Hand-over after the visit to the toy brand. They sell under their own name and have everything made under contract. They want a solar-powered racing car that children from eight years build at home, as the first model of a four-model space set. It should show that sunlight alone can do work.

What they need:
- 100,000 a year, at no more than 5 euros ex works. Tooling is paid separately, but they count every tool.
- It runs straight on a smooth, level floor at 0.1 m/s or more in full sun. The supply is sunlight only, 2 V and 0.12 W, as declared in the set's safety file.
- With the sun 45° high on any side, it still catches 90% of the light.
- A child builds it and takes it apart without tools or glue, and no step needs more than 50 N.
- The electrical and drive units move whole to the other three models, which will follow our interfaces. A child can't connect them the wrong way round.
- Ready to run and in any pose, it stays within 190 x 80 x 105 mm and 70 g. The underside stays at least 2 mm off the floor.
- It takes a hand pressing on the bodywork with 30 N, and being pushed along by hand with 5 N weighing down the driven wheels. Whatever carries the solar cells takes the 0.45 N m twist of the toy torque test.
- No wire can be reached once it is built.
- It looks like a single-seater with a driver, belongs in a space fleet, and has something to pose by hand besides the solar cells.

Our side is the usual toy maker's: a tool room, presses for plastics and rubber, stamping, printing, packing and hand assembly. Our suppliers do wire goods, turned parts, springs, die castings, small motors, electronics and labels.

The designer's answer:

**What the brief comes down to**

The supply is tiny, so friction and mass decide whether the car moves at all. I allow rolling drag of 5% of the weight. At the 70 g limit that is 0.69 N x 0.05 = 0.034 N. The other loads come from children: 30 N on the body, 5 N on the driven wheels, and 0.45 N m on the solar unit.

**1. Aim the cells instead of laying them flat**

Cells on the bodywork would be cheapest. With the sun 45° high, though, a flat panel catches sin 45° = 71%, and the brief asks for 90%. I put the panel on a ball joint on a mast, where it tips 34° in every direction. The sun is then 11° off square, and cos 11° = 98%.

The bought panel is 52 x 36 x 2.5 mm, with four cells in series at about 0.5 V each. Its tray is 55 x 39 mm, so even turned cornerwise it spans about 67 mm of the 80 allowed. The ball sits 61 mm above the floor. Tipped as far as it goes, up to about 44° sideways, the tray's highest corner reaches about 92 mm. The mast stands 69 mm behind the front axle on a 105 mm wheelbase, so its weight lies between the axles.

**2. Gear down 48:1, and stay free to be pushed**

The motor is a coreless 6 x 15 mm type: 8,000 rpm and 0.025 mN m at 30 mA. It draws 60 mA stalled, which the panel can just give.

- A crown stage and one spur stage give 12:1. At 70% efficiency that is 0.21 mN m, or 0.023 N at a 9 mm wheel radius, which is less than the drag.
- A second spur stage gives 48:1. At 60% that is 0.72 mN m, or 0.08 N.
- A worm would do it in one stage, but it locks when a child pushes the car.

So the train is 8:24 at a right angle, then 8:32 twice. The axle turns at 167 rpm, and 18 mm wheels make that 0.16 m/s.

The gears are acetal, module 0.4. At that size an 8-tooth pinion has 0.8 mm of wall over its 1.08 mm bore. Module 0.3 would leave under 0.5 mm, too little to fill reliably.

The worst load is a jammed motor with wheels that skid under 5 N: 5 N x 0.33 friction x 9 mm = 15 N mm at the axle. At the axle gear's 6.4 mm pitch radius that is 2.3 N. All of it on the tip of one tooth, 0.9 mm high, 0.58 mm thick and 1.8 mm wide, gives about 21 MPa; acetal yields at about 60 MPa.

**3. Two units that move between models**

The motor, crown gear and compound gear sit in a module of two shells on four pegs, open where the last gear and its axle enter. That gear stays on the drive axle, which goes along as a piece of its own. A motor set crosswise would avoid the crown gear, but can and shaft are 19.5 mm long, so the case would be about 22 mm wide before any feet. Set lengthwise, it is 15 mm over the pin bosses. I accept the fussier mesh for a slim module.

The panel, tray and mast form the other unit. A keyed two-way connector in the mast's foot joins them, so polarity can't be reversed.

**4. Let the mast turn, but not wind up its wires**

The leads run down inside the mast. A tooth under the mast meets a stop in the engine cover after 150° each way, and two studs on the ball stop the tray after a further 28°. Half a turn each way is all the leads ever see.

At 0.45 N m the stop takes 450 / 4.6 = 98 N on faces that overlap 1.2 x 2.6 mm, or 31 MPa. Two ribs tie the cover's slit boss to its sides so that it can't spread. I estimate that the stop gives way at 0.64 N m.

**5. Pegs, not screws or hooks**

Screws need a tool. Hooks hold harder, but they need more complicated moulds and children snap them. Every piece of bodywork sits on 2.5 mm pegs in 2.6 mm holes (4 mm for the tail). Small ribs at the root crush by 0.04 mm, so the grip depends less on the bore's exact size. At an estimated 9 N a peg, the four-peg body needs 36 N.

Order does some of the locking. The body shuts in the helmet and front wing, and the engine cover locks the tail.

**6. Axles in plain moulded seats**

Ball bearings or bushes would add cost for 167 rpm. Steel axles of 2 mm run in 2.2 mm seats. With 30 N over the middle of one axle, each wheel carries 15 N about 7 mm outside its bearing. That is 105 N mm on 0.785 mm³, or 134 MPa. A hand at the car's side can put nearly all of it on one wheel, up to 267 MPa, and drawn low-carbon wire yields at about 300 MPa. That is too close: a stronger wire must be agreed with the supplier, or the axles made thicker.

The drive axle has a 2.4 mm seat and a collar for its gear. It slides 1.9 mm forward under two cheeks of the chassis, and the module's seats keep it there. The front wing holds the front axle. One wheel serves all four corners.

**7. Something to pose**

A 28 mm dish on the nose suits the space theme. Its post turns in the body and the dish tilts on the post. Moulded springs hold both by friction.

**Making it**

- **Outer pieces, chassis, shells, wheels, mast, tray, dish and post:** moulded ABS. The volume pays for moulds, and the price rules out secondary work. Bodywork walls are about 1.2 mm.
- **Bodywork:** mostly straight-pull moulds. The body's air intakes form where the mould halves shut on each other. The helmet needs one slide for its visor.
- **Mast, post and dish:** parted along their axes, with slides for the hollows.
- **Gears:** acetal. The compound gear's wheel and pinion form in one mould half, so that they run true.
- **Axles:** cold-heading steel, knurled and nickel plated. The drive axle's collar is upset.
- **Bought:** motor, panel, connector, leads and two 1 x 12 mm gear pins.

**Putting it together**

1. The factory presses the pinion on the motor and the last gear on the drive axle.
2. It lays the crown and compound gears in the lower shell on their pins, slides the motor 3 mm into mesh and presses on the upper shell.
3. It builds the solar unit: socket into mast, tray onto ball, leads soldered and laid in the tray's cleat, panel clipped in.
4. The child lays the drive axle in the chassis, slides it forward and pegs the module over it.
5. Front wing, front axle and tail follow. Then comes the engine cover, with the motor's plug brought up through its bore.
6. Then helmet, body and wheels.
7. The plug goes into the mast and the mast into the cover. The dish and its post go on last.

For service the same steps run backwards. The mast pulls out at about 10 N, by estimate.

**Check against the brief**

- **Price:** not costed; pieces and assembly must be added up against the 5 euros before release. Plain bearings, a single wheel mould and screwless joints serve it. There are 17 different mouldings, and how many can share a tool is still to be settled.
- **Straight, at 0.1 m/s:** 0.16 m/s calculated; speed and straight running to be tested in sun.
- **Supply, 2 V and 0.12 W:** met by the panel's rating.
- **90% of the light at 45°:** met, 98%.
- **No tools, under 50 N:** 36 N estimated for four pegs; to be tested.
- **Units move whole, no wrong connection:** met for the solar unit and the connector; missed for the drive unit, which moves in two pieces, module and drive axle. Before release the module must be made to hold its axle, and the chassis to let both out as one but still rest on that axle: the module's pegs alone could pull out under 30 N. How to do both has still to be worked out, and the model doesn't have it: its module and drive axle come out separately.
- **190 x 80 x 105 mm:** met, at about 168 x 67 x 92 mm in the worst poses.
- **70 g:** the pieces add up to about 59 g; to be weighed.
- **2 mm clearance:** met, 2.3 mm under the rear skid.
- **30 N on the body:** not shown for the axles with the load on one wheel, until wire or thickness is settled; shell and pegs to be tested.
- **Pushed with 5 N on the driven wheels:** the teeth hold by calculation; the press fits to be tested.
- **0.45 N m twist:** 31 MPa on the stop's faces; to be tested.
- **Wires out of reach:** to be tested with a finger probe. The floor is closed under the motor. A window there, 8.4 mm wide, would save about 0.3 g of ABS, but the motor leads' slack loop would lie less than 1 mm ahead of it, where a thin hook could catch it. The brief allows no such reach.
- **Look and posing:** met by the driver's helmet and the dish.

A weak spot I accept: there is no energy store, so shade stops the car at once.

Two more stay open. The last gear shows in a slot in the floor, where grit or a fingertip can touch it. Its teeth are 2.4 mm off the ground, so closing the slot takes larger wheels or a smaller gear. Nothing but friction holds the body on, so a hard pull opens the car and bares the motor leads. We must ask the toy brand whether that counts as reaching a wire; if so, the body needs a catch that a child can still undo.

design.py (build123d, millimetres) builds the pieces and their assembly, and ends with product, the parts list, where each made piece names the folder of its shop programs. Its other words: bodies: what moves as one, the first standing still; joins: how the copies of a body hold; joints: a tree, each at 0 in the pose drawn; holds_by: the pair that keeps a setting, or hand, or load; stops: copies that meet at the end of a range; couples: gears, screws, belts and cables; rolls: how it runs on the floor; cables: drawn only; order: each copy with the way it comes from, and how far; show: about six seconds of the product at work; along: threaded on before the wire is fixed; carries: the load of its use; yearly: how many are made in a year; spec: the ratings, loads, sizes and flows of such a product; turn: leaves its place by turning; drives: what moves each axis. Part 1 of 2:

FILE: design.py
"""Solar racing car of a four-in-one kit. x runs from the front axle to the tail, y to the car's right."""
import functools
import math

from build123d import *


# Common to the mouldings
WALL = 1.2
DRAFT = 1.5
SLOPE = math.tan(math.radians(DRAFT))
RIB_DRAFT = 0.7
PEG_D, PEG_L, LAND, PEG_PLAY = 2.5, 4, 2.9, 0.1  # a peg is free in its hole, and only its crush ribs grip
RIB_GRIP, RIB_CREST, RIB_L = 0.04, 0.05, 1.7  # by which each rib is crushed, the width of its crest, and its length: about 9 N a peg
SOCKET_D, SOCKET_DEPTH = 4.8, 4.6
LATCH_PLAY = 0.2
SEAM = 0.3
ON_BASE = (Align.CENTER, Align.CENTER, Align.MIN)

# Wheels and axles
WHEELBASE, WHEEL_D = 105, 18
AXLE_Z = WHEEL_D / 2
AXLE_D, AXLE_L, AXLE_SEAT = 2, 48, 2.2
SEAT_DROP = 0.05  # the car's weight keeps each axle at the top of its seats
HUB_Y, SIDE_PLAY = 19, 0.5  # inner end of a wheel's hub
BEARING_Y = HUB_Y - SIDE_PLAY / 2
HUB_D, HUB_L = 4.4, 6.4
AXLE_CHAMFER, WHEEL_KNURLS = 0.3, [(-AXLE_L / 2 + 0.5, -HUB_Y - 0.5), (HUB_Y + 0.5, AXLE_L / 2 - 0.5)]
GEAR_SEAT_D, GEAR_GRIP, COLLAR_D, COLLAR_T = 2.4, 0.04, 3.2, 0.8  # the axle gear passes freely over a wheel's knurl and stops on the collar
TYRE_FROM, TYRE_W = 3.2, 5.6  # from the hub's inner end
RIM_D, RIM_BORE, RIM_H = 12.4, 10.4, 1
SPOKES, SPOKE_W, SPOKE_T, SPOKE_RING = 3, 2, 2, 9.2
BLOCKS, GROOVE_W, GROOVE_DEPTH = 20, 1.1, 0.5
SPOKE_ANGLES = {0: 75, WHEELBASE: 10}

# Body shell. Rows: x, crown, then (y, z) of the top, the shoulder and the crease, and the half width at the floor
HULL = [
    (-25, 11.9, (5, 11.5), (10.5, 8.5), (12, 6), 13.5),
    (-17, 16.2, (5.5, 15.6), (11, 12), (12.5, 9.5), 13.8),
    (-9, 20.6, (6, 19.8), (12, 15.4), (13.2, 12.5), 14.2),
    (-1, 23.2, (6.5, 22.4), (12.5, 18.4), (13.7, 15.5), 14.6),
    (7, 24.9, (7, 24.2), (13, 20.5), (14.2, 17.5), 15),
    (16, 26.3, (7.5, 25.7), (14, 22.2), (15.3, 18.5), 16.1),
    (25, 27.6, (8, 26.9), (16.3, 21.6), (18.2, 17.5), 19.8),
    (33, 28.6, (9, 27.7), (18.8, 20), (22.6, 16), 25),
    (40, 29.2, (10, 28.5), (20.8, 21.8), (25.4, 15), 27.3),
    (47, 29.4, (11, 29), (21.6, 25.6), (26.6, 16.6), 28.6),
    (56, 29.5, (12, 29.2), (21.6, 26.5), (25.8, 21), 29.3),
    (66, 29.4, (12, 29.1), (21.2, 26.4), (24.8, 22.5), 28.8),
    (77, 29, (12, 28.7), (20.6, 26.2), (23.8, 23.4), 27.2),
    (89, 27.4, (12, 27.1), (20, 25.6), (23, 23.6), 26.2),
]
HULL_STEP = 3
# Flank of the nose and face of the air intake, in plan at the intake's top: x, y, lean in x per mm of height
FLANK = [(-21.6, 2.8, 0), (-17.5, 7.4, 0), (-9, 9, 0), (7, 10.9, 0), (22, 12.3, 0), (30, 13.2, 0.05), (35.8, 14.6, 0.15),
         (39.3, 18.5, 0.35), (40.3, 24, 0.56), (40.3, 34, 0.56)]
INTAKE_TOP = 18.7
INTAKE_ARCH = [(18, 3), (21, 9), (25, 13.4), (30, 17.2), (35, INTAKE_TOP)]
SILL_TOP = [(12, 8.2), (21, 9), (29, 10.6), (36, 11.3), (46, 11.5)]
SILL_FRONT = [(12.5, 8), (36, 29.5)]
BAFFLE_X, BAFFLE_Y, BAFFLE_Z = 43.6, 5.3, 12.5
RIM_Z = 3
CHIN_X, CHIN_Z = -12.5, 12.3  # the nose's tip overhangs the front wing
POD_END = [(76.8, RIM_Z), (88, 13), (84, 32)]
NOSE_SLOT = (-9, 35, 2.2)  # from, to, width
COCKPIT_X, COCKPIT_Y = 42.8, 10.5
COAMING = [(28, 4), (29.3, 1.5), (29.9, 0.5)]  # the cockpit's raised rim: height, and width outside the opening
CREASE_R, SLOT_R, SCOOP_R = 0.8, 0.4, 0.5  # blends along the nose and intakes, round the nose slot and round the scoops
SCOOP = [(46.6, 15.6), (58, 14.2), (57, 20.8), (47.2, 19.8)]
SCOOP_RAMP = [(46, 28.6), (53, 25.2)]
SCOOP_FLOOR = 23
BODY_SOCKETS = [(15, 5.2, 5.2), (68, 19.5, 5.9)]  # x, y, depth
BODY_PEGS, BODY_PEG_Z = [(x, side * y) for x, y, _ in BODY_SOCKETS for side in (1, -1)], 19.5

# Front wing
LIP_Z, LIP_TOP, LIP_EDGE, LIP_BEVEL = 3.5, 7.2, 5.7, 2.4
LIP = [(-29.2, 3.2), (-24.5, 9), (-17, 12), (-9, 13.2)]
LIP_HOLE = [(-23.4, 2.8), (-20, 7.4), (-13, 8.6), (-5, 8.6)]
APRON_FROM, APRON_TO = -13, 10
PLATE_PLAN = [(-26, 14.6), (-17, 19.2), (-7, 21.6), (5, 21.7), (17, 21.5)]
PLATE_SIDE = [(-24.7, 5.2), (-24.6, 8.5), (-24.4, 11), (-21, 12.6), (-11, 17.6), (-4, 21), (2, 21), (9, 17), (15, 12.6), (15.3, 9.5)]
PLATE_FOOT = (-23.2, 11)  # its lower edge, from and to
PLATE_T, PLATE_EDGE = 1.9, 0.5  # thickness at its foot, and the radius of its edges
STRUT_X, STRUT_Z, STRUT_R, STRUT_Y = -9.6, 8.2, 3, 10
WING_PEGS = [(5.5, 4), (5.5, -4)]
CHEEK_T = 1.4

# Engine cover
HUMP_X, HUMP_Y = 61.2, 11.9
HUMP_TOP = [(60, 36.5), (70, 36.6), (80, 35.2), (90, 32.5), (100, 28.8), (112, 23.6)]
DECK_X = 75
DECK = [(11, 24.2), (16.5, 21.6), (17.3, 19.5)]  # half section
WAIST_Y, WAIST_Z = 17.5, 12.3  # where the cover meets the chassis
COVER_END = [(107, WAIST_Z), (111, 20), (110.7, 26)]
COVER_PEGS, COVER_PEG_Z = [(96, -12.6), (96, 12.6)], 17.5
LUG_PEGS, LUG_Z = [(65, -13.6), (65, 13.6)], 22  # carry the hump under the mast

# Helmet
HELMET_X, HELMET_Z = 54.8, 26
HELMET_RADII = (10.4, 9.8, 11.7)
CHIN_GUARD = [(0, 11.6, 10.1), (3.6, 11, 9.2)]  # height, half length, half width
VISOR_Z, VISOR_END, VISOR_DEPTH = (29.9, 34), 53.5, 0.5
HELMET_PEG_Z = 30.5
HELMET_EARS = (-2.8, 12, 1.4)  # x, reach and height; they lie under the cockpit's rim

# Tail and rear wings
TAIL_X, BULKHEAD_T = COVER_END[1][0] + SEAM, 1.6
BOOM_Y = 9.8
BOOM_END = [(116.5, WAIST_Z), (122, 15), (124.6, 19.4), (124.8, 24)]
BOOM_TAPER = 0.17  # of its outer side, per mm
TAIL_PEG_D, TAIL_PEG_Y, TAIL_PEG_Z = 4, 13, 17.6
TONGUE_Y, TONGUE_Z, TONGUE_W, TONGUE_T, LOCK_X = 7.8, 20.4, 3, 1.4, 107.8  # the cover's fingers drop behind its lips
PYLON = [(9.9, 21), (16.2, 21), (20.4, 27.6), (12.9, 27.6)]  # section
PYLON_FRONT, PYLON_L, PYLON_RAKE = 111.6, 9.4, 3.8
WING_Z, WING_T, WING_EDGE, WING_CORNER, WING_DRAFT = 27.6, 1.5, 0.5, 0.8, 0.6  # a wing is the roof of its pylon, and thins toward its trailing edge
WING_LEADING = [(112.2, 12.8), (113.2, 21), (116, 29.7)]
WING_TRAILING = [(127.4, 29.4), (127.4, 9.5), (119.4, 9.3)]

# Mast, tray and panel
MAST_X, MAST_D = 69, 11.2
MAST_PLUG, MAST_BORE, MAST_PLAY, MAST_SEAT, MAST_FOOT = 10.4, 7.8, 0.2, 35, 25
MAST_GROOVE, MAST_GROOVE_DEPTH = 26.2, 0.45  # its lower edge
MAST_SPRING, MAST_CATCH, MAST_FINGER_W = 0.3, 0.35, 3.4  # the cover's finger: drawn so far into the groove's flank, its catch and its width
SWIVEL, TOOTH_W, TOOTH_H = 150, 2.8, 3  # a tooth under the mast meets a stop where the cover's boss is tied to the hump's front
HEEL_X, HEEL_W = 2.5, 4.6  # a heel beside the connector backs the tooth, and runs on up the bore as a flat
STOP_R, STOP_PLAY = 4, 0.2  # the stop's inner face, and its play to the heel and the mast's foot
BOSS_RIB_X, BOSS_RIB_DRAFT, BOSS_RIB_R = MAST_X + 3, 0.6, 0.4  # two ribs keep the slit boss from spreading at the stop
MAST_CONE, NECK_D = (48.3, 53), 7.1
BALL_Z, BALL_D, BALL_TOP = 61, 11.8, 4.8
WIRE_BORE, FUNNEL_D, BALL_GRIP = 3.8, 5.6, 0.15
TRUNNION_D, TRUNNION_H, TWIST = 2.4, 0.95, 28  # two studs on the ball, between the cup's ribs, limit the tray's twist
TRAY_TILT, TRAY_TURN = 30, -7
TRAY_L, TRAY_W, TRAY_H, TRAY_Z = 55, 39, 5, 7.6  # heights from the ball's centre
PLINTH, PLINTH_H = (17.4, 19), 1.5
CUP_D, CUP_RIM, CUP_SLOT = 16.2, -2.4, (1.2, 4.2)
CUP_BORE, JAW_W, JAW_THROAT = 14.3, 3, 11.2  # the thin cup springs oval under two narrow jaws
CUP_RIB_T, CUP_RIB_TOP, CUP_RIB_BORE = 1.2, 4.4, 9.6
CLIP_SPAN, CLIP_SLOT, CLIP_W, CLIP_H, CLIP_BARB = 13.8, (1, 2.9), 7.6, 2.5, 0.55
PANEL_L, PANEL_W, PANEL_T, PANEL_PROUD = 52, 36, 2.5, 0.6
PANEL_Z = TRAY_Z + TRAY_H + PANEL_PROUD - PANEL_T
CELLS, CELL, PAD_D, PAD_X, PAD_Y = 4, (33, 11.6), 3.5, 2.5, 21
CLEAT_Y, CLEAT = 11, (6, 1.2)

# Leads and their keyed connector, JST PH with 2 ways
LEAD_D, LEAD_PINCH = 0.7, 0.05
LEAD_BOW, LEAD_BOW_Z = 3, 6.5  # the panel's leads bow past the middle of the cup, above the ball: slack for the whole tilt
PH_PITCH, PH_SOCKET, PH_PLUG, PH_MATED, PH_TAIL = 2, (4.5, 5.9, 6), (4.5, 5.8, 6.85), 8, 3.4
PH_WALL, PH_PIN, PH_KEY = 0.5, 0.5, 1

# Dish and its post
POST_X, POST_D, POST_SEAT = -15.3, 6.2, 15
PLUG_D, PLUG_L, PLUG_PLAY, POST_BORE, POST_FOOT = 5.3, 4, 0.1, 3.1, 9.6
FINGER_W, FINGER_SLIT, FINGER_ROOT, FINGER_SPRING = 2, 0.8, 18.6, 0.25
BARB = 0.3  # of post and pivot; it presses on a chamfer of 45 degrees, takes up the play and lets go by hand
KNUCKLE_Z, KNUCKLE_D, KNUCKLE_T, DIMPLE_D = 27.4, 8, 3.4, 2.5
PIVOT_D, PIVOT_SLIT, PIVOT_SPRING = 4.4, 2.4, 0.15  # each prong sits bent by the last
EYE_L, EYE_HUB_D = 5.6, 6.4  # a hub on the far side of the post's eye lets the prongs be long
DISH_LIFT, DISH_D, DISH_RIM, DISH_DEPTH = 20, 28.2, 21, 6
DISH_T, DISH_EDGE = 1.1, 0.4
STEM_D, FEED_D, FEED_TIP = 3.4, 2.6, 25.5

# Chassis
FLOOR_Z, SKID_Z, SKID_X = 3.4, 2.3, 96
FLOOR_T = 1.1
CHASSIS_END = TAIL_X - (TAIL_PEG_Z - WAIST_Z) * SLOPE
CHASSIS_PLAN = [(-3, 7.6), (20, 9), (38, 23.5), (52, 26), (76, 23.8), (80, 23.5), (93.4, WAIST_Y),
                (CHASSIS_END, WAIST_Y), (CHASSIS_END, 9.5), (CHASSIS_END + 4.2, 3.4)]
CHASSIS_RAMP = [(97, FLOOR_Z), (101.6, AXLE_Z - SEAT_DROP - AXLE_SEAT / 2 - FLOOR_T)]  # behind it the floor keeps the rear axle from dropping
KERB_Z, KERB_END = LIP_TOP - WALL, 60
KEEL_FROM, KEEL_TOP, KEEL_T = (10.6, 4.4), 11.6, 1.1  # two ribs that run from there to the towers under the mast
WELL_Y = 8.3
AXLE_SLIDE, CHEEK_L = 1.9, 4.4  # the rear axle is laid in so far behind its place, and slides forward under the cheeks
GEAR_SLOT = (11.4, 3.4)  # the axle gear dips into it and stays above the skid

# Drive: 8:24 at a right angle, then 8:32 twice, 48:1
MODULE = 0.4  # at 0.3 the pinions' walls would not fill
PINION_TEETH, CROWN_TEETH, GEAR_TEETH = 8, 24, 32
SHIFT, BACKLASH = 0.5, 0.04
CENTRES = MODULE * (PINION_TEETH + GEAR_TEETH) / 2 + 0.02
GEAR_Z = 15.5  # the gear train drops straight into mesh with the axle gear
COMPOUND_X = WHEELBASE - math.sqrt(CENTRES ** 2 - (GEAR_Z - AXLE_Z) ** 2)
CROWN_X = COMPOUND_X - CENTRES
GEAR_W, PINION_L, GEAR_L, CROWN_T, CROWN_HUB = 1.8, 3.7, 8.7, 0.9, 4.4
THRUST_D, THRUST, END_PLAY = 2.2, 0.5, 0.2  # a boss at each end of a gear keeps its teeth and its gate off the walls
THRUST_GAP = 0.02  # the tooth force holds the crown against the right wall, so its mesh is set from there and the end play lies on the left
AXLE_GEAR_HUB = (4.8, 2.2)
CROWN_RADII, CROWN_TIPS, CROWN_ROOT = (4.7, 5.1, 5.5), (1.45, 1.42, 1.39), 2.35  # tips and root from the motor's axis
PIN_D, PIN_L, PIN_BORE = 1, 12, 1.08
MOTOR_D, MOTOR_L, MOTOR_SHAFT, MOTOR_E, MOTOR_NOSE = 6, 15, 0.8, 4.5, 2.2
PINION_BORE, PINION_FLATS = 0.785, 0.72  # three flats in the bore crush on the shaft
PINION_CAP, PINION_ROOT, PINION_WAY = 0.8, 1.2, 4.6  # the shaft stops on the cap; the deep root clears the crown's tips
MOTOR_X, MOTOR_Y = CROWN_X - 8.2, -1.6  # its front face

# Shells of the motor module
MOTOR_SLIDE = 3  # the motor is laid in so far ahead of its place and slides into mesh; a rib of the lid keeps it there
CASE_FROM, CASE_TO = MOTOR_X - MOTOR_L - MOTOR_SLIDE - WALL - 0.2, 108.5
MOTOR_BAY = (6.1, 4.7)  # half width and half height
GEAR_BAY = ((GEAR_L + END_PLAY) / 2 + WALL, 8.2)
GEAR_BAY_Y, AXLE_GEAR_ROOM = THRUST_GAP - END_PLAY / 2, 7.2
SADDLES, SADDLE_T = (MOTOR_X - 11, MOTOR_X - 3), 1.6
CASE_PEGS = [(x, side * 7.5) for x in (72, 88) for side in (-1, 1)]
LID_T, LID_RIB_L, LEAD_Y = 1.8, 2.3, 1.2  # the lid's pegs hold tighter than the chassis's, so that the module lifts out shut


# ---------------------------------------------------------------- shared shapes

def guided(points, degree=2):
    """A smooth edge from the first point to the last, guided by those between."""
    spans = len(points) - degree
    return Edge.make_bspline(points, [0] * degree + list(range(spans + 1)) + [spans] * degree, degree)


def closed(edge, *corners):
    """The face inside an edge and straight lines through the corners."""
    way = [edge @ 1, *corners, edge @ 0]
    return Face(Wire([edge, *(Edge.make_line(a, b) for a, b in zip(way, way[1:]))]))


def polygon(points):
    return Face(Wire.make_polygon(points))


def inset(points, depths):
    """Each corner of an open polyline, moved to the left of its way by its depth."""
    ways = [(Vector(b) - Vector(a)).normalized() for a, b in zip(points, points[1:])]
    lefts = [Vector(-w.Y, w.X) for w in (ways[0], *ways, ways[-1])]
    depths = depths if isinstance(depths, list) else [depths] * len(points)
    return [tuple(Vector(p) + (a + b) * d / (1 + a.dot(b)))[:2] for p, a, b, d in zip(points, lefts, lefts[1:], depths)]


def both_sides(half):
    """A half outline in plan, nose first, as a whole one from the right side round the nose to the left."""
    return half[::-1] + [(x, -y) for x, y in half]


def across(side_view, y0=-40, y1=40):
    """A face drawn in x and z, carried from y0 to y1."""
    return Solid.extrude(Plane.XZ.offset(-y0) * side_view, (0, y1 - y0, 0))


def stacked(levels):
    """A ruled solid through faces in plan, given as (z, face)."""
    return Solid.make_loft([Pos(0, 0, z) * face.outer_wire() for z, face in levels], ruled=True)


def tapered(face, z0, z1, angle=DRAFT):
    """A face in plan carried from z0 to z1, narrowing by the angle."""
    return Solid.extrude_taper(Pos(0, 0, z0) * face, (0, 0, z1 - z0), angle)


def cone(at, d, z0, z1, angle=DRAFT):
    """A round boss, d across at z0, that narrows toward z1."""
    tip = d / 2 - abs(z1 - z0) * math.tan(math.radians(angle))
    plane = Plane((*at, z0), z_dir=(0, 0, z1 - z0))
    return Solid.make_cone(d / 2, tip, abs(z1 - z0), plane) if angle else Solid.make_cylinder(d / 2, abs(z1 - z0), plane)


def turned(profile):
    """A solid of revolution about z from (r, z) corners."""
    return Solid.revolve(Plane.XZ * polygon(profile), 360, Axis.Z)


def crush_rib(r, z0, z1, way=1):
    """A sharp rib on the +x side of a peg (way 1) or bore (-1), its crest at radius r. It has its full height from z0 to z1, and then runs out."""
    foot, apex, end = r - way * 0.3, r + way * RIB_CREST / 2, z1 + math.copysign(0.5, z1 - z0)
    ridge = Solid.extrude(Pos(0, 0, z0) * polygon([(apex, 0), (apex - way * 0.5, 0.5), (apex - way * 0.5, -0.5)]), (0, 0, end - z0))
    return ridge & turned([(foot, z0), (r, z0), (r, z1), (r - way * 0.15, end), (foot, end)])


def peg(d=PEG_D, rib_length=RIB_L, ribs=3):
    """A push-fit peg on z = 0: a lead-in, a free land, and crush ribs at its root."""
    r = d / 2
    rib = crush_rib(r + PEG_PLAY / 2 + RIB_GRIP, 0, rib_length)
    shank = turned([(0, 0), (r, 0), (r, LAND), (r - 0.03, PEG_L - 0.4), (r - 0.3, PEG_L), (0, PEG_L)])
    return shank.fuse(*(rib.rotate(Axis.Z, 360 * k / ribs) for k in range(ribs)))


def peg_hole(d=PEG_D, depth=SOCKET_DEPTH):
    """Its hole, with a chamfered mouth at z = 0, a straight land and draft beyond it."""
    r = (d + PEG_PLAY) / 2
    return turned([(0, -1), (r + 0.25, -1), (r + 0.25, 0), (r, 0.3), (r, LAND), (r - (depth - LAND) * SLOPE, depth), (0, depth)])


def pin_hole(d, depth, lead=0.3):
    """A straight bore for a shaft, with a chamfered mouth at z = 0."""
    return turned([(0, 0), (d / 2 + lead, 0), (d / 2, lead), (d / 2, depth), (0, depth)])


def notch(x, z, width, way, y0=-40, y1=40):
    """A round-ended seat about (x, z), open upward (way 1) or downward (-1)."""
    r, far = width / 2, 25
    arc = Edge.make_three_point_arc((x - r, z), (x, z - way * r), (x + r, z))
    return across(closed(arc, (x + r + far * SLOPE, z + way * far), (x - r - far * SLOPE, z + way * far)), y0, y1)


def block(x0, x1, y0, y1, z0, z1, angle=0):
    """A box that narrows from z0 toward z1 by the angle."""
    plan = Pos((x0 + x1) / 2, (y0 + y1) / 2) * Face.make_rect(x1 - x0, y1 - y0)
    shrink = 2 * abs(z1 - z0) * math.tan(math.radians(angle))
    return stacked([(z0, plan), (z1, Pos(plan.center()) * Face.make_rect(x1 - x0 - shrink, y1 - y0 - shrink))])


def sector(profile, angle, toward):
    """Part of a solid of revolution about z, so many degrees wide."""
    return Solid.revolve(Plane.XZ * polygon(profile), angle, Axis.Z).rotate(Axis.Z, toward - angle / 2)


def left_and_right(shape):
    return [shape, shape.mirror(Plane.XZ)]


# ---------------------------------------------------------------- body shell

@functools.cache
def hull(wall=0.0):
    """The skin of nose and side pods, or the room inside it."""
    given = [[Vector(x, y, z) for y, z in ((foot, 0), crease, shoulder, top, (top[0] / 3, crown))] for x, crown, top, shoulder, crease, foot in HULL]
    first, last = HULL[0][0], HULL[-1][0]
    rails = [Edge.make_spline(list(rail), parameters=[row[0] for row in HULL]) for rail in zip(*given)]
    nets = [[Vector(rail.geom_adaptor().Value(x)) for rail in rails] for x in range(first, last + 1, HULL_STEP)]
    sections = []
    for k, net in enumerate(nets):
        before, after, x = nets[max(k - 1, 0)], nets[min(k + 1, len(nets) - 1)], net[0].X
        depths = []
        for i in range(len(net)):
            normal = (after[i] - before[i]).cross(net[min(i + 1, 4)] - net[max(i - 1, 0)]).normalized()
            depths.append(wall / math.hypot(normal.Y, normal.Z))
        half = inset([(p.Y, p.Z) for p in net] + [(0, net[-1].Z)], depths + depths[-1:])[:-1]
        foot, crease, shoulder, top, crown = (Vector(x, y, z) for y, z in half)
        foot.Z = -bool(wall)
        half = [foot, crease + (foot - crease) * 0.08, crease, crease + (shoulder - crease) * 0.25, shoulder, shoulder + (top - shoulder) * 0.3, top, crown]
        sections.append(closed(guided(half + [Vector(p.X, -p.Y, p.Z) for p in half[::-1]])).outer_wire())
    return Solid.make_loft(sections)


def flanks(wall=0.0):
    """All that lies within the nose's flanks and behind the faces of the intakes."""
    levels = []
    for z in (-2, 33):
        rise = z - INTAKE_TOP
        outline = both_sides([(x + lean * rise, y) for x, y, lean in FLANK])
        depths = [wall * math.hypot(1, lean) + rise * SLOPE for _, _, lean in FLANK]
        outline = inset(outline, depths[::-1] + depths)
        levels.append((z, closed(guided(outline, 3), (100, outline[-1][1]), (100, outline[0][1]))))
    return stacked(levels)


def sills(wall=0.0):
    """The low walls under the intakes, in plan."""
    outline = inset([(48, SILL_FRONT[1][1]), *both_sides(SILL_FRONT), (48, -SILL_FRONT[1][1])], wall)
    return tapered(polygon(outline), -2, 22, 5)


def cockpit(z, grown=0.0):
    """The cockpit in plan at height z: a half ellipse that runs straight on to the engine cover."""
    a, b, end = HELMET_X - COCKPIT_X + grown, COCKPIT_Y + grown, HUMP_X - HELMET_X + grown
    return Pos(HELMET_X, 0, z) * closed(Edge.make_ellipse(a, b, start_angle=90, end_angle=270), (end, -b), (end, b))


def scoop(wall=0.0):
    """The recess beside the cockpit: a ramp that runs down into a duct. With wall, the plastic round it."""
    plan = polygon(SCOOP)
    plan = plan.fillet_2d(1, plan.vertices())
    plan = Face(plan.outer_wire().offset_2d(wall)) if wall else plan
    (x0, z0), (x1, z1) = SCOOP_RAMP
    low = SCOOP_FLOOR - (0 if wall else 2)
    side = polygon([(x0 - 2, z0 + 1 - wall), (x1 - wall, z1 - wall * 0.6), (x1 - wall + 0.1, low), (62, low), (62, 33), (x0 - 2, 33)])
    return tapered(plan, 31, 20) & across(side)


@functools.cache
def body_hollow():
    """What is taken from the skin from below: the room less its bosses, the intakes and the steps of the rim."""
    with BuildPart() as plan:
        add(sills(WALL))
        add(across(closed(Edge.make_spline(INTAKE_ARCH, tangents=[(0.4, 1), (1, 0)]), (47, INTAKE_TOP), (47, -3), (INTAKE_ARCH[0][0], -3))), mode=Mode.INTERSECT)
        add(flanks(WALL))
    with BuildPart() as hollow:
        add(hull(WALL))
        add(plan.part, mode=Mode.INTERSECT)
        add(across(polygon([(-30, 0), (APRON_TO + 0.6, 0), (APRON_TO + SEAM, LIP_TOP), (CHIN_X, LIP_TOP), (CHIN_X - 0.3, CHIN_Z), (-30, CHIN_Z)])))
        add(notch(0, AXLE_Z, AXLE_D + 0.8, -1))  # clears the front axle
        add(across(polygon([(POD_END[0][0], 0), *POD_END[:2], (95, POD_END[1][1]), (95, 0)])))
        add(cone((POST_X, 0), PLUG_D + 2 * WALL + 0.4, POST_SEAT + 5, POST_SEAT - PLUG_L), mode=Mode.SUBTRACT)
        add(cone((POST_X, 0), PLUG_D + 2 * BARB + 0.4, POST_SEAT - PLUG_L - 0.2, POST_SEAT - PLUG_L + BARB + 0.2, 45))
        baffle = polygon([(BAFFLE_X - 0.9, 32), (BAFFLE_X - 0.5, BAFFLE_Z), (BAFFLE_X + 0.5, BAFFLE_Z), (BAFFLE_X + 0.9, 32)])
        add(left_and_right(across(baffle) & cone((BAFFLE_X, BAFFLE_Y + 20), 41, 33, BAFFLE_Z - 1)), mode=Mode.SUBTRACT)
        add(left_and_right(scoop(WALL)), mode=Mode.SUBTRACT)
        add([cone(at, SOCKET_D + 0.5, BODY_PEG_Z + 10, BODY_PEG_Z) for at in BODY_PEGS], mode=Mode.SUBTRACT)
        for x, y, depth in BODY_SOCKETS:
            add(left_and_right(Pos(x, y, BODY_PEG_Z) * peg_hole(depth=depth)))
    return hollow.part


@functools.cache
def body_skin():
    """The body as a solid, with all that is sunk into it from above: nose slot, scoops, cockpit, engine bay and the seat of the dish post."""
    right_half = across(polygon([(-30, RIM_Z), (POD_END[1][0] + 0.5, RIM_Z), *POD_END[1:], (-30, POD_END[2][1])]), 0, 40)
    with BuildPart() as sill:
        add(hull())
        add(sills(), mode=Mode.INTERSECT)
        add(across(closed(Edge.make_spline(SILL_TOP), (SILL_TOP[-1][0], RIM_Z), (SILL_TOP[0][0], RIM_Z)), 0, 40), mode=Mode.INTERSECT)
    with BuildSketch() as slot:
        SlotCenterPoint(((NOSE_SLOT[0] + NOSE_SLOT[1]) / 2, 0), (NOSE_SLOT[1] - NOSE_SLOT[2] / 2, 0), NOSE_SLOT[2])
    with BuildPart() as half:
        add(hull())
        add(flanks(), mode=Mode.INTERSECT)
        add(right_half, mode=Mode.INTERSECT)
        fillet([e for e in half.edges() if e.center().Y > 1 and e.center().Z > RIM_Z + 1 and e.bounding_box().min.X < CHIN_X], CREASE_R)
        for opening, radius in ((tapered(slot.face(), 30, 17, 1), SLOT_R), (scoop(), SCOOP_R)):
            add(opening, mode=Mode.SUBTRACT)
            top = half.faces().filter_by(GeomType.BSPLINE).sort_by(SortBy.AREA)[-1]
            fillet([e for e in half.edges(Select.NEW) if e in top.edges()], radius)
        add(sill.part)
    with BuildPart() as skin:
        add(left_and_right(half.part))
        add(Solid.make_loft([cockpit(z, grown).outer_wire() for z, grown in COAMING]))
        extrude(cockpit(25), amount=7, dir=(0, 0, 1), mode=Mode.SUBTRACT)
        with BuildSketch(Plane.XY.offset(25)):
            with Locations((HUMP_X - SEAM - 0.2, 0)):
                RectangleRounded(40, 2 * (HUMP_Y + SEAM), 1, align=(Align.MIN, Align.CENTER))
        extrude(amount=7, mode=Mode.SUBTRACT)
        with Locations((POST_X, 0, POST_SEAT)):
            add(turned([(0, -PLUG_L - 0.5), (PLUG_D / 2, -PLUG_L - 0.5), (PLUG_D / 2, -0.3), (PLUG_D / 2 + 0.2, 0), (POST_D / 2 + 0.15, 0), (POST_D / 2 + 0.35, 7), (0, 7)]),
                mode=Mode.SUBTRACT)
    return skin.part


def make_body():
    with BuildPart() as body:
        add(body_skin())
        add(body_hollow(), mode=Mode.SUBTRACT)
    return body.part


# ---------------------------------------------------------------- front wing

def lip_plan(half, depth):
    return closed(guided(inset(both_sides(half), depth)))


def plate_plan(z, inner=None):
    """A side plate in plan at height z; with inner, all from the middle of its wall in to that y."""
    lean = (z - LIP_Z) * math.tan(math.radians(1))
    if inner is not None:
        return closed(guided(inset(PLATE_PLAN, -PLATE_T / 2)), (PLATE_PLAN[-1][0], inner), (PLATE_PLAN[0][0], inner))
    outside, inside = guided(inset(PLATE_PLAN, -lean)), guided(inset(PLATE_PLAN, lean - PLATE_T))
    return Face(Wire([outside, Edge.make_line(outside @ 1, inside @ 1), inside, Edge.make_line(inside @ 0, outside @ 0)]))


def strut(r, y0):
    arc = Edge.make_three_point_arc((STRUT_X - r, STRUT_Z), (STRUT_X, STRUT_Z + r), (STRUT_X + r, STRUT_Z))
    return across(closed(arc, (STRUT_X + r + 0.2, LIP_Z), (STRUT_X - r - 0.2, LIP_Z)), y0, 30)


@functools.cache
def front_wing_skin():
    with BuildPart() as plate:
        add(stacked([(z, plate_plan(z)) for z in (LIP_Z, 22)]))
        add(across(closed(guided(PLATE_SIDE), (PLATE_SIDE[-1][0] + 0.3, LIP_Z), (PLATE_SIDE[0][0] - 0.1, LIP_Z))), mode=Mode.INTERSECT)
        fillet([e for e in plate.edges() if e.bounding_box().size.Z > 1], PLATE_EDGE)
    with BuildPart() as side:
        outline = [(APRON_FROM, -30), (APRON_TO, -30), (APRON_TO, 30), (APRON_FROM, 30)]
        add(tapered(polygon(outline), LIP_Z, LIP_TOP))
        add(strut(STRUT_R, STRUT_Y) & cone((STRUT_X, STRUT_Y + 30), 60, RIM_Z, 13))
        add(Solid.extrude(plate_plan(0, inner=0), (0, 0, 22)), mode=Mode.INTERSECT)
        add(plate.part)
        cheek = polygon([(-3.6, LIP_TOP - 1), (3.6, LIP_TOP - 1), (2.4, AXLE_Z + 0.8), (-2.4, AXLE_Z + 0.8)])
        add(across(cheek, BEARING_Y - 2 * CHEEK_T, BEARING_Y - CHEEK_T))  # keeps the axle from dropping
        arch = polygon([(-3.6, LIP_TOP - 1), (3.6, LIP_TOP - 1), (2, AXLE_Z + 2.7), (-2, AXLE_Z + 2.7)])
        add(across(arch, BEARING_Y - CHEEK_T, BEARING_Y))  # rides on the axle, next to the wheel
    with BuildPart() as skin:
        add(left_and_right(side.part))
        add(stacked([(LIP_Z, lip_plan(LIP, 0)), (LIP_EDGE, lip_plan(LIP, 0.2)), (LIP_TOP, lip_plan(LIP, LIP_BEVEL))]))
        add([cone(at, SOCKET_D + 0.2, LIP_TOP, KERB_Z + PEG_L) for at in WING_PEGS])
        add(notch(0, AXLE_Z - SEAT_DROP, AXLE_SEAT, 1, CHEEK_T - BEARING_Y, BEARING_Y - CHEEK_T), mode=Mode.SUBTRACT)
    return skin.part


@functools.cache
def front_wing_hollow():
    with BuildPart() as side:
        add(Solid.make_box(APRON_TO - APRON_FROM, 30, KERB_Z, Plane((APRON_FROM + WALL, 0, 0))))
        add(strut(STRUT_R - WALL, STRUT_Y + 1.6) & cone((STRUT_X, STRUT_Y + 31.6), 60, RIM_Z, 13))
        levels = [(z, closed(guided(inset(PLATE_PLAN, -PLATE_T - (z - LIP_Z) * SLOPE - 0.1)), (20, -1), (-26, -1))) for z in (2, 13)]
        add(stacked(levels), mode=Mode.INTERSECT)
        add(notch(0, AXLE_Z - SEAT_DROP, AXLE_SEAT, -1, BEARING_Y - CHEEK_T, BEARING_Y))
        add(notch(0, AXLE_Z, HUB_D + 1, -1, BEARING_Y, 30))  # room for the wheel's hub
        add(across(polygon([(PLATE_FOOT[1], 2), (PLATE_FOOT[1], LIP_Z), PLATE_SIDE[-1], (20, PLATE_SIDE[-1][1]), (20, 2)]), 15, 30))
        nib = Edge.make_bezier(PLATE_SIDE[0], (PLATE_SIDE[0][0], LIP_Z + 0.1), (PLATE_FOOT[0], LIP_Z))
        add(across(closed(nib, (PLATE_FOOT[0], 2), (-27, 2), (-27, PLATE_SIDE[0][1])), 12, 30))
    with BuildPart() as hollow:
        add(left_and_right(side.part))
        add(stacked([(2, lip_plan(LIP, WALL)), (LIP_EDGE - 0.7, lip_plan(LIP, WALL + 0.2)), (KERB_Z, lip_plan(LIP, LIP_BEVEL + 0.5))]))
        add(stacked([(2, lip_plan(LIP_HOLE, -0.2)), (LIP_TOP + 1, lip_plan(LIP_HOLE, 0))]))
        with Locations([(*at, KERB_Z) for at in WING_PEGS]):
            add(peg_hole())
    return hollow.part


def make_front_wing():
    with BuildPart() as wing:
        add(front_wing_skin())
        add(front_wing_hollow(), mode=Mode.SUBTRACT)
    return wing.part


# ---------------------------------------------------------------- engine cover and helmet

def deck_section(depth=0.0, bottom=WAIST_Z, drop=0.0, narrow=0.0):
    """Section of the rear deck in y and z, depth inside its skin; its top lower by drop, its sides nearer by narrow."""
    half = [(WAIST_Y - narrow, WAIST_Z), (DECK[2][0] - narrow, DECK[2][1] - drop), (DECK[1][0] - narrow, DECK[1][1] - drop), (DECK[0][0] - narrow, DECK[0][1] - drop)]
    outline = inset(half + [(-y, z) for y, z in half[::-1]], depth)
    face = polygon([(outline[0][0], bottom), *outline[1:-1], (outline[-1][0], bottom)])
    return face.fillet_2d(1.5, [v for v in face.vertices() if v.Y > 16])


def cover_form(wall=0.0):
    """Hump and rear deck as one solid, or the room inside them."""
    bottom = WAIST_Z - bool(wall)
    with BuildPart() as form:
        top = Edge.make_spline(inset(HUMP_TOP, -wall))
        add(across(closed(top, (HUMP_TOP[-1][0], bottom), (HUMP_TOP[0][0], bottom))))
        x, y = HUMP_X + wall - 0.5, HUMP_Y - wall + 0.3
        add(tapered(polygon([(x, -y), (120, -y), (120, y), (x, y)]), bottom, 40, 2), mode=Mode.INTERSECT)
        edges = [e for e in form.edges() if e.center().Z > bottom + 5 and e.center().X < HUMP_TOP[-1][0] - 2]
        fillet(edges, 0.5 if wall else 1.3)
        deck = Solid.extrude(Plane.YZ.offset(DECK_X) * deck_section(wall, bottom), (40, 0, 0))
        add(deck & across(polygon([(DECK_X + wall, bottom), (120, bottom), (120, 30), (DECK_X + wall + 0.6, 30)])))
    return form.part


@functools.cache
def cover_skin():
    with BuildPart() as skin:
        add(cover_form())
        add(across(polygon([(COVER_END[1][0] + 0.3, 10), *COVER_END[1:], (125, COVER_END[2][1]), (125, 10)])), mode=Mode.SUBTRACT)
        add([cone(at, SOCKET_D + 0.9, WAIST_Z, LUG_Z + PEG_L + 0.2) for at in LUG_PEGS])
    return skin.part


def mast_boss():
    """The mast's bearing under the roof, tied to the hump's front and sides. Two slits free a spring finger at its back."""
    low, tip, root = MAST_FOOT - TOOTH_H, MAST_GROOVE - 0.7, MAST_SEAT - 0.6
    half, slit = MAST_FINGER_W / 2, 1.2
    with BuildPart() as boss:
        add(cone((MAST_X, 0), MAST_PLUG + MAST_PLAY + 2 * WALL + 0.3, 38, low, RIB_DRAFT))
        add(block(HUMP_X, MAST_X - MAST_PLUG / 2 + 0.5, -2.6, 2.6, 38, low, RIB_DRAFT))
        add(left_and_right(block(BOSS_RIB_X - WALL / 2, BOSS_RIB_X + WALL / 2, MAST_PLUG / 2, HUMP_Y, MAST_SEAT + 1, low, BOSS_RIB_DRAFT)))
        add(block(MAST_X, MAST_X + 9, -half - slit / 2, half + slit / 2, low - 1, tip), mode=Mode.SUBTRACT)
        add(left_and_right(Pos(MAST_X, 0) * Rot(0, 0, -90) * notch(half + slit / 2, root - slit / 2, slit, -1, 0, 9)), mode=Mode.SUBTRACT)
    return boss.part


@functools.cache
def cover_hollow():
    with BuildPart() as hollow:
        add(cover_form(WALL))
        add(across(polygon([(55, 10), (DECK_X - 0.3, 10), (DECK_X - 0.3, LUG_Z), (55, LUG_Z)])))  # the hump's front ends inside the body
        add(across(polygon([(COVER_END[0][0], 10), *COVER_END[:2], (120, COVER_END[1][1]), (120, 10)])))
        add(mast_boss(), mode=Mode.SUBTRACT)
        rib_sides = [f for f in hollow.faces() if abs(f.center().X - BOSS_RIB_X) < WALL and abs(f.normal_at().X) > 0.99]
        fillet([e for f in rib_sides for e in f.edges() if e.center().Z > LUG_Z + 1], BOSS_RIB_R)
        lock = block(LOCK_X + LATCH_PLAY - 0.1, LOCK_X + 2, TONGUE_Y - TONGUE_W / 2, TONGUE_Y + TONGUE_W / 2, 26, TONGUE_Z + SEAM, 1)
        add(left_and_right(lock), mode=Mode.SUBTRACT)
        add([cone(at, SOCKET_D + 0.5, 38, COVER_PEG_Z, 0.7) for at in COVER_PEGS], mode=Mode.SUBTRACT)
        with Locations([(*at, COVER_PEG_Z) for at in COVER_PEGS], [(*at, LUG_Z) for at in LUG_PEGS]):
            add(peg_hole())
    return hollow.part


def mast_seat():
    """The bore for the mast, less the bead on the spring finger and the stop for the mast's tooth."""
    r, mouth, low = (MAST_PLUG + MAST_PLAY) / 2, MAST_D / 2 + 0.1, MAST_FOOT - TOOTH_H
    crest, nose = MAST_PLUG / 2 - MAST_SPRING - MAST_CATCH, MAST_GROOVE + MAST_CATCH
    bead = turned([(r + 0.2, nose - (r + 0.2 - crest)), (crest, nose), (crest, nose + 0.2), (r + 0.2, nose + 1.8)])
    stop = [(STOP_R, low), (r + 1, low), (r + 1, MAST_FOOT - STOP_PLAY), (STOP_R, MAST_FOOT - STOP_PLAY)]
    tooth = block(0, 9, -TOOTH_W / 2, TOOTH_W / 2, low - 1, MAST_FOOT)
    with BuildPart() as seat:
        add(turned([(0, low), (r - 0.06, low), (r + 0.06, MAST_SEAT), (mouth, MAST_SEAT), (mouth + 0.2, 38), (0, 38)]))
        add(bead & block(0, 9, -MAST_FINGER_W / 2 - 0.5, MAST_FINGER_W / 2 + 0.5, low, MAST_SEAT), mode=Mode.SUBTRACT)
        add(sector(stop, 2 * (180 - SWIVEL), 180) - [tooth.rotate(Axis.Z, at) for at in (-SWIVEL, SWIVEL)], mode=Mode.SUBTRACT)
    return Pos(MAST_X, 0) * seat.part


def make_engine_cover():
    with BuildPart() as cover:
        add(cover_skin())
        add(cover_hollow(), mode=Mode.SUBTRACT)
        add(mast_seat(), mode=Mode.SUBTRACT)
    return cover.part


def helmet_dome(wall=0.0):
    """Upper half of an ellipsoid about the origin, cut off behind where it meets the engine cover."""
    a, b, c = (r - wall for r in HELMET_RADII)
    back, sunk = HUMP_X - HELMET_X - 0.4 - wall, 1.5
    ball = Solid.make_sphere(1).rotate(Axis.Y, 90)
    egg = ball.transform_geometry(Matrix([[a, 0, 0, 0], [0, b, 0, 0], [0, 0, c + sunk, -sunk], [0, 0, 0, 1]]))
    low = -0.5 * bool(wall)
    return egg & across(polygon([(-15, low), (back + 0.2, low), (back - 0.1, 15), (-15, 15)]))


def visor_band():
    """All that lies ahead of the visor's back edge, between brow and chin guard. It opens a little toward the front."""
    end, (low, high) = VISOR_END - HELMET_X, (z - HELMET_Z for z in VISOR_Z)
    side = polygon([(-30, low - 0.4), (end - 1, low), (end, high), (-30, high + 0.4)])
    return across(side.fillet_2d(0.5, side.vertices().sort_by(Axis.X)[-2:]))


@functools.cache
def helmet_skin():
    with BuildPart() as visor:
        add(visor_band())
        add(helmet_dome(VISOR_DEPTH), mode=Mode.SUBTRACT)
    with BuildPart() as skin:
        add(helmet_dome())
        guard = stacked([(z, Face(Wire([Edge.make_ellipse(a, b)]))) for z, a, b in CHIN_GUARD])
        add(guard & across(polygon([(-15, 0), (0, 0), (-0.1, 5), (-15, 5)])))
        add(visor.part, mode=Mode.SUBTRACT)
        x, reach, height = HELMET_EARS
        add(block(x - 2, x + 2, -reach, reach, 0, height, DRAFT))
    return skin.part


@functools.cache
def helmet_hollow():
    with BuildPart() as hollow:
        add(helmet_dome(WALL + 0.3))
        add(cone((0, 0), SOCKET_D + 0.4, 12, HELMET_PEG_Z - HELMET_Z), mode=Mode.SUBTRACT)
        with Locations((0, 0, HELMET_PEG_Z - HELMET_Z)):
            add(peg_hole(depth=5.6))
    return hollow.part


def make_helmet():
    with BuildPart() as helmet:
        add(helmet_skin())
        add(helmet_hollow(), mode=Mode.SUBTRACT)
    return helmet.part


# ---------------------------------------------------------------- tail and rear wings

def lengthwise(sections):
    """A ruled solid through faces drawn in y and z, given as (x, face)."""
    return Solid.make_loft([Plane.YZ.offset(x) * face.outer_wire() for x, face in sections], ruled=True)


def pylon_form(wall=0.0):
    """A pylon before its ends are raked, or the duct through it."""
    sections = []
    for run in (-3, 16):
        narrow = run * BOOM_TAPER
        corners = [(y - narrow * (k in (1, 2)), z) for k, (y, z) in enumerate(PYLON)]
        floor, inner, outer, roof = (2.2, 1.1, 1.1, 0.3) if wall else (0, 0, 0, 0)
        sides = inset([corners[3], corners[0]], inner + run * 0.012), inset([corners[1], corners[2]], outer)
        low, high = corners[0][1] + floor * 0.6 + run * 0.012 * bool(wall), WING_Z - roof - run * 0.012 * bool(wall)
        at = lambda line, z: (line[0][0] + (line[1][0] - line[0][0]) * (z - line[0][1]) / (line[1][1] - line[0][1]), z)
        sections.append((PYLON_FRONT + run, polygon([at(sides[0], low), at(sides[1], low), at(sides[1], high), at(sides[0], high)])))
    return lengthwise(sections)


def pylon_rake(x):
    """Side view of a pylon's end that starts at x."""
    knee = PYLON[0][1] + 1.2
    return [(x, 20), (x, knee), (x + PYLON_RAKE, WING_Z), (x + PYLON_RAKE, WING_Z + 1)]


def tail_form():
    """The deck's section carried on behind the seam, narrowing."""
    stations = ((105, 0, 0), (TAIL_X, 0.1, 0.1), (126, 1.3, (126 - TAIL_X) * BOOM_TAPER))
    return lengthwise([(x, deck_section(0, WAIST_Z + 0.15 + (x - 105) * 0.012, drop, narrow)) for x, drop, narrow in stations])


def tail_pocket():
    """The room between the tail's two skirts."""
    return lengthwise([(TAIL_X - 6, deck_section(WALL - 0.05, 10)), (TAIL_X, deck_section(WALL + 0.1, 10))])


def tail_sockets():
    """Holes for the chassis's pegs, which run on to core the booms."""
    bore = peg_hole(TAIL_PEG_D) + cone((0, 0), TAIL_PEG_D - 0.1, SOCKET_DEPTH, 9.6, 8)
    return left_and_right(Plane.YZ.offset(TAIL_X) * Pos(TAIL_PEG_Y, TAIL_PEG_Z) * bore)


def tongue_windows():
    """Openings in the bulkhead, through which the mould forms the lips of the tongues."""
    face = lambda grown: Pos(TONGUE_Y, TONGUE_Z + 1 + grown) * Face.make_rect(TONGUE_W + 2 * grown, 2 + 4 * grown)
    return left_and_right(lengthwise([(LOCK_X, face(0)), (TAIL_X + BULKHEAD_T + 0.5, Pos(0, -0.08) * face(0.08))]))


def wing_section():
    """Side view of a wing. Its underside is lowest where the pylon begins, and has draft from there both ways."""
    front, ridge, back = WING_LEADING[0][0] - 1, PYLON_FRONT + PYLON_RAKE, WING_TRAILING[0][0] + 1
    slope = math.tan(math.radians(WING_DRAFT))
    low = WING_Z - (back - ridge) * slope
    return [(front, low + (ridge - front) * slope), (ridge, low), (back, WING_Z), (back, WING_Z + WING_T - (back - front) * slope), (front, WING_Z + WING_T)]


def rear_wing():
    with BuildPart() as wing:
        with BuildSketch(Plane.XY.offset(WING_Z - 1)) as plan:
            add(closed(Edge.make_three_point_arc(*WING_LEADING), *WING_TRAILING))
            fillet(plan.vertices(), WING_CORNER)
        extrude(amount=WING_T + 2, dir=(0, 0, 1))
        add(across(polygon(wing_section())), mode=Mode.INTERSECT)
        fillet(wing.faces().sort_by(Axis.Z)[-1].edges(), WING_EDGE)
    return wing.part


def make_tail():
    with BuildPart() as tongue:
        face = lambda grown: Pos(TONGUE_Y, TONGUE_Z + 0.2) * Face.make_rect(TONGUE_W - 0.2 + grown, 2 * TONGUE_T + 0.4 + grown)
        add(lengthwise([(LOCK_X - WALL, face(0)), (TAIL_X + 0.3, face(0.15))]))
    with BuildPart() as pylon:
        add(pylon_form())
        add(across(polygon(pylon_rake(PYLON_FRONT + PYLON_L) + pylon_rake(PYLON_FRONT)[::-1])), mode=Mode.INTERSECT)
    with BuildPart() as between_booms:
        with BuildSketch(Plane.XY.offset(10)):
            Polygon((TAIL_X, 0.3 - BOOM_Y), (130, -BOOM_Y), (130, BOOM_Y), (TAIL_X, BOOM_Y - 0.3), align=None)
        extrude(amount=20)
        rear = TAIL_X + BULKHEAD_T
        add(across(polygon([(rear, 10), (131, 10), (131, 30), (TAIL_X, 30), (TAIL_X, 24.2), (rear, 23.3)])), mode=Mode.INTERSECT)
    with BuildPart() as tail:
        add(tail_form())
        seam = [(COVER_END[0][0] + SEAM, WAIST_Z), (TAIL_X, COVER_END[1][1]), (TAIL_X, COVER_END[2][1])]
        add(across(closed(Edge.make_spline(BOOM_END), (BOOM_END[-1][0], seam[2][1]), *seam[::-1])), mode=Mode.INTERSECT)
        add(between_booms.part, mode=Mode.SUBTRACT)
        add(tail_pocket(), mode=Mode.SUBTRACT)
        add(left_and_right(pylon.part))
        add(left_and_right(pylon_form(WALL)), mode=Mode.SUBTRACT)
        add(left_and_right(rear_wing()))
        add(tail_sockets(), mode=Mode.SUBTRACT)
        add(left_and_right(tongue.part))
        add(tongue_windows(), mode=Mode.SUBTRACT)
    return tail.part

# ---------------------------------------------------------------- wheel

def make_wheel():
    """About z, the hub's inner end on z = 0."""
    r, face, middle = WHEEL_D / 2, TYRE_FROM + TYRE_W, TYRE_FROM + TYRE_W / 2
    spoke_top = TYRE_FROM + SPOKE_T + 0.4
    with BuildPart() as wheel:
        with BuildSketch(Plane.XZ):
            Polygon((SPOKE_RING / 2, TYRE_FROM), (r - 0.5, TYRE_FROM), (r - 0.06, TYRE_FROM + 0.6), (r, middle), (r - 0.06, face - 0.25), (r - 0.25, face),
                    (RIM_D / 2, face), (RIM_D / 2, face + RIM_H - 0.2), (RIM_D / 2 - 0.2, face + RIM_H), (RIM_BORE / 2 + 0.1, face + RIM_H),
                    (RIM_BORE / 2, spoke_top), (SPOKE_RING / 2, spoke_top), align=None)
            Polygon((6.1, TYRE_FROM), (7.5, TYRE_FROM), (7.4, face - 1.5), (6.3, face - 1.5), align=None, mode=Mode.SUBTRACT)  # cores the tyre
            Polygon((0, 0), (HUB_D / 2 - 0.1, 0), (HUB_D / 2, TYRE_FROM), (HUB_D / 2 - 0.05, HUB_L - 0.2), (HUB_D / 2 - 0.25, HUB_L), (0, HUB_L), align=None)
        revolve(axis=Axis.Z)
        with BuildSketch(Plane.XY.offset(TYRE_FROM)):
            with PolarLocations(0, SPOKES):
                with Locations((1.5, 0)):
                    Rectangle(SPOKE_RING / 2 - 1.2, SPOKE_W, align=(Align.MIN, Align.CENTER))
        extrude(amount=SPOKE_T)
        for way, stagger in ((1, 180 / BLOCKS), (-1, 0)):  # two rows of blocks, half a pitch apart
            with BuildSketch(Plane.XY.offset(middle)):
                with PolarLocations(r - GROOVE_DEPTH, BLOCKS, stagger):
                    Polygon((0, -GROOVE_W / 3), (1, -GROOVE_W), (1, GROOVE_W), (0, GROOVE_W / 3), align=None)
            extrude(amount=way * TYRE_W, mode=Mode.SUBTRACT)
        depth = AXLE_L / 2 - HUB_Y
        add(pin_hole(AXLE_D + PEG_PLAY, depth), mode=Mode.SUBTRACT)
        with PolarLocations(0, SPOKES):  # the knurl bites into these ribs; about 20 N push the wheel on
            add(crush_rib(AXLE_D / 2 - RIB_GRIP, depth, 1.2, -1))
    return wheel.part


# ---------------------------------------------------------------- mast, tray, panel

def make_mast():
    """About z, the ball's centre at the origin."""
    r, plug, ball = MAST_D / 2, MAST_PLUG / 2, BALL_D / 2
    foot, groove, seat, low, high = (z - BALL_Z for z in (MAST_FOOT, MAST_GROOVE, MAST_SEAT, *MAST_CONE))
    waist, end = plug - MAST_GROOVE_DEPTH, foot - TOOTH_H + STOP_PLAY
    throat, crown = (NECK_D / 2, -math.sqrt(ball ** 2 - (NECK_D / 2) ** 2)), (math.sqrt(ball ** 2 - BALL_TOP ** 2), BALL_TOP)
    with BuildPart() as mast:
        with BuildSketch(Plane.XZ):
            with BuildLine():
                Polyline((0, foot), (plug - 0.6, foot), (plug, foot + 0.9), (plug, groove), (waist, groove + MAST_GROOVE_DEPTH), (waist, groove + 0.9),
                         (plug, groove + 1.6), (plug, seat), (r, seat), (r, low), (NECK_D / 2, high), throat)
                ThreePointArc(throat, (ball, 0), crown)
                Polyline(crown, (0, BALL_TOP), (0, foot))
            make_face()
        revolve(axis=Axis.Z)
        fillet([e for e in mast.edges().filter_by(GeomType.CIRCLE) if low - 0.1 < e.arc_center.Z < high + 0.1], 3)
        tooth = turned([(0, end), (plug - 0.5, end), (plug, end + 0.7), (plug, foot + 1), (0, foot + 1)])
        heel = cone((0, 0), 2 * (STOP_R - STOP_PLAY), end, foot + 1, 0)
        add([shape & block(1, 9, -width / 2, width / 2, end - 1, foot + 2) for shape, width in ((tooth, TOOTH_W), (heel, HEEL_W))])
        trunnion = turned([(0, ball - 1), (TRUNNION_D / 2, ball - 1), (TRUNNION_D / 2, ball + TRUNNION_H - 0.2), (TRUNNION_D / 2 - 0.2, ball + TRUNNION_H), (0, ball + TRUNNION_H)])
        add(left_and_right(Rot(-90, 0, 0) * trunnion))
        add(mast_bores(), mode=Mode.SUBTRACT)
    return mast.part


def mast_bores():
    """The way of the leads: a funnel in the ball, and a bore from the foot, whose four ribs grip the socket and stop it."""
    foot, (low, high), bore = MAST_FOOT - BALL_Z, (z - BALL_Z - 0.4 for z in MAST_CONE), MAST_BORE / 2
    tip, stop, neck = foot - TOOTH_H, foot + PH_SOCKET[2], WIRE_BORE / 2 + 0.1
    with BuildPart() as lower:
        add(turned([(0, tip), (bore + 0.02, tip), (bore - 0.25, low), (neck, high), (WIRE_BORE / 2, -3), (0, -3)]))
        flat = polygon([(bore + 1, tip), (HEEL_X + 0.5, tip), (HEEL_X, tip + 0.7), (HEEL_X - 0.3, high), (bore + 1, high)])
        add(across(flat), mode=Mode.SUBTRACT)
        for turn, size, ledge in ((0, PH_SOCKET[0], 0), (90, PH_SOCKET[1], 0.5)):
            face = size / 2 - RIB_GRIP
            rib = polygon([(bore + 1, foot), (face + 0.5, foot), (face, foot + 0.6), (face, stop), (face - ledge, stop + 0.1), (neck + 0.02, high), (bore + 1, high)])
            add([(across(rib) & block(0, 9, -0.75, 0.75, high, foot, 0.5)).rotate(Axis.Z, turn + k) for k in (0, 180)], mode=Mode.SUBTRACT)
    return [lower.part, turned([(0, -3), (WIRE_BORE / 2, -3), (FUNNEL_D / 2 - 0.1, -1), (FUNNEL_D / 2, BALL_TOP), (0, BALL_TOP)])]


def jaw_throat():
    """Height at which the jaws are closest."""
    return -math.sqrt((BALL_D - BALL_GRIP) ** 2 - JAW_THROAT ** 2) / 2


def cup_fittings():
    """Two jaws under the ball's equator, which press it up into four ribs. They stand apart, so that all leave the mould straight."""
    outside, ball = CUP_BORE / 2 + 0.4, BALL_D / 2
    with BuildPart() as jaws:
        add(block(-outside, outside, -JAW_W / 2, JAW_W / 2, CUP_RIM, 0))
        Sphere(ball - BALL_GRIP / 2, mode=Mode.SUBTRACT)
        add(turned([(0, CUP_RIM), (JAW_THROAT / 2 + 0.45, CUP_RIM), (JAW_THROAT / 2, jaw_throat()), (0, jaw_throat())]), mode=Mode.SUBTRACT)
    with BuildPart() as ribs:
        for turn in (45, 135):
            add(block(-outside, outside, -CUP_RIB_T / 2, CUP_RIB_T / 2, CUP_RIB_TOP, CUP_RIM, 0.5).rotate(Axis.Z, turn))
        Sphere(ball, mode=Mode.SUBTRACT)
        add(turned([(0, CUP_RIM), (ball + 0.5, CUP_RIM), (ball + 0.1, CUP_RIM + 0.6), (ball + 0.05, 1), (CUP_RIB_BORE / 2, 1), (CUP_RIB_BORE / 2, CUP_RIB_TOP), (0, CUP_RIB_TOP)]),
            mode=Mode.SUBTRACT)
    return [jaws.part, ribs.part]


def tray_skin():
    with BuildPart() as skin:
        with BuildSketch(Plane.XY.offset(TRAY_Z + TRAY_H)):
            RectangleRounded(TRAY_W, TRAY_L, 1.4)
        extrude(amount=-TRAY_H, taper=DRAFT)
        with BuildSketch(Plane.XY.offset(TRAY_Z)):
            RectangleRounded(*PLINTH, 0.8)
        extrude(amount=-PLINTH_H, taper=DRAFT)
        add(cone((0, 0), CUP_D + 0.3, TRAY_Z, CUP_RIM, 1))
    return skin.part


def clip_windows():
    """Openings in the floor under the two barbs."""
    y0, y1 = PANEL_L / 2 - CLIP_BARB - 0.5, PANEL_L / 2 + 0.2
    low, high = TRAY_Z - 1, PANEL_Z + PANEL_T + LATCH_PLAY
    sections = [(z, Pos(0, (y0 + y1) / 2) * Face.make_rect(CLIP_SPAN - 2 + 2 * grown, y1 - y0 + 2 * grown)) for z, grown in ((low, 0.1), (high, 0))]
    return left_and_right(stacked(sections))


def make_tray():
    """The ball's centre at the origin, the long side along y."""
    top, floor = TRAY_Z + TRAY_H, TRAY_Z + WALL
    with BuildPart() as tray:
        add(tray_skin())
        with BuildSketch(Plane.XY.offset(top)):
            RectangleRounded(PANEL_W + 0.4, PANEL_L + 0.4, 0.5)
        extrude(amount=floor - top, taper=1, mode=Mode.SUBTRACT)
        with BuildSketch(Plane.XY.offset(floor)):
            RectangleRounded(PLINTH[0] - 2 * WALL, PLINTH[1] - 2 * WALL, 0.5)
        extrude(amount=-PLINTH_H, taper=DRAFT, mode=Mode.SUBTRACT)
        with BuildSketch(Plane.XY.offset(floor)):  # ribs that carry the panel
            with GridLocations(PANEL_W - 9, 0, 2, 1):
                Rectangle(1, PANEL_L - 4)
        extrude(amount=PANEL_Z - floor, taper=1)
        with BuildSketch(Plane.XY.offset(floor)):  # a cleat pinches the two leads ahead of their solder pads
            with Locations((0, CLEAT_Y)):
                Rectangle(*CLEAT)
                Rectangle(2 * (LEAD_D - LEAD_PINCH), CLEAT[1], mode=Mode.SUBTRACT)
        extrude(amount=PANEL_Z - floor - 0.1)
        add(cone((0, 0), CUP_BORE, CUP_RIM, floor, -0.6), mode=Mode.SUBTRACT)
        add(cup_fittings())
        with BuildSketch(Plane.XZ):
            with Locations((0, CUP_RIM)):
                SlotOverall(2 * CUP_SLOT[1], CUP_SLOT[0], rotation=90)
        extrude(amount=CUP_D, both=True, mode=Mode.SUBTRACT)
        with BuildSketch(Plane.XZ.offset(-TRAY_L / 2 - 1)):
            with Locations(*((side * CLIP_SPAN / 2, top) for side in (-1, 1))):
                SlotOverall(2 * CLIP_SLOT[1], CLIP_SLOT[0], rotation=90)
        extrude(amount=TRAY_L + 2, mode=Mode.SUBTRACT)
        inner, under = PANEL_L / 2 + 0.2, PANEL_Z + PANEL_T + LATCH_PLAY
        hook = polygon([(inner, top), (TRAY_L / 2, top), (TRAY_L / 2 - 0.1, top + CLIP_H), (inner + 0.2, top + CLIP_H),
                        (PANEL_L / 2 - CLIP_BARB, under + 0.4), (PANEL_L / 2 - CLIP_BARB, under), (inner, under)])
        tab = polygon([(-CLIP_W / 2, top), (CLIP_W / 2, top), (CLIP_W / 2 - 0.5, top + CLIP_H), (0.5 - CLIP_W / 2, top + CLIP_H)])
        tab = tab.fillet_2d(0.8, tab.vertices().group_by(Axis.Y)[-1])
        add(left_and_right(lengthwise([(-CLIP_W, hook), (CLIP_W, hook)]) & across(tab)))
        add(clip_windows(), mode=Mode.SUBTRACT)
    return tray.part


def cell_faces():
    with BuildSketch() as cells:
        with GridLocations(0, CELL[1] + 0.8, 1, CELLS):
            Rectangle(*CELL)
    return cells.sketch
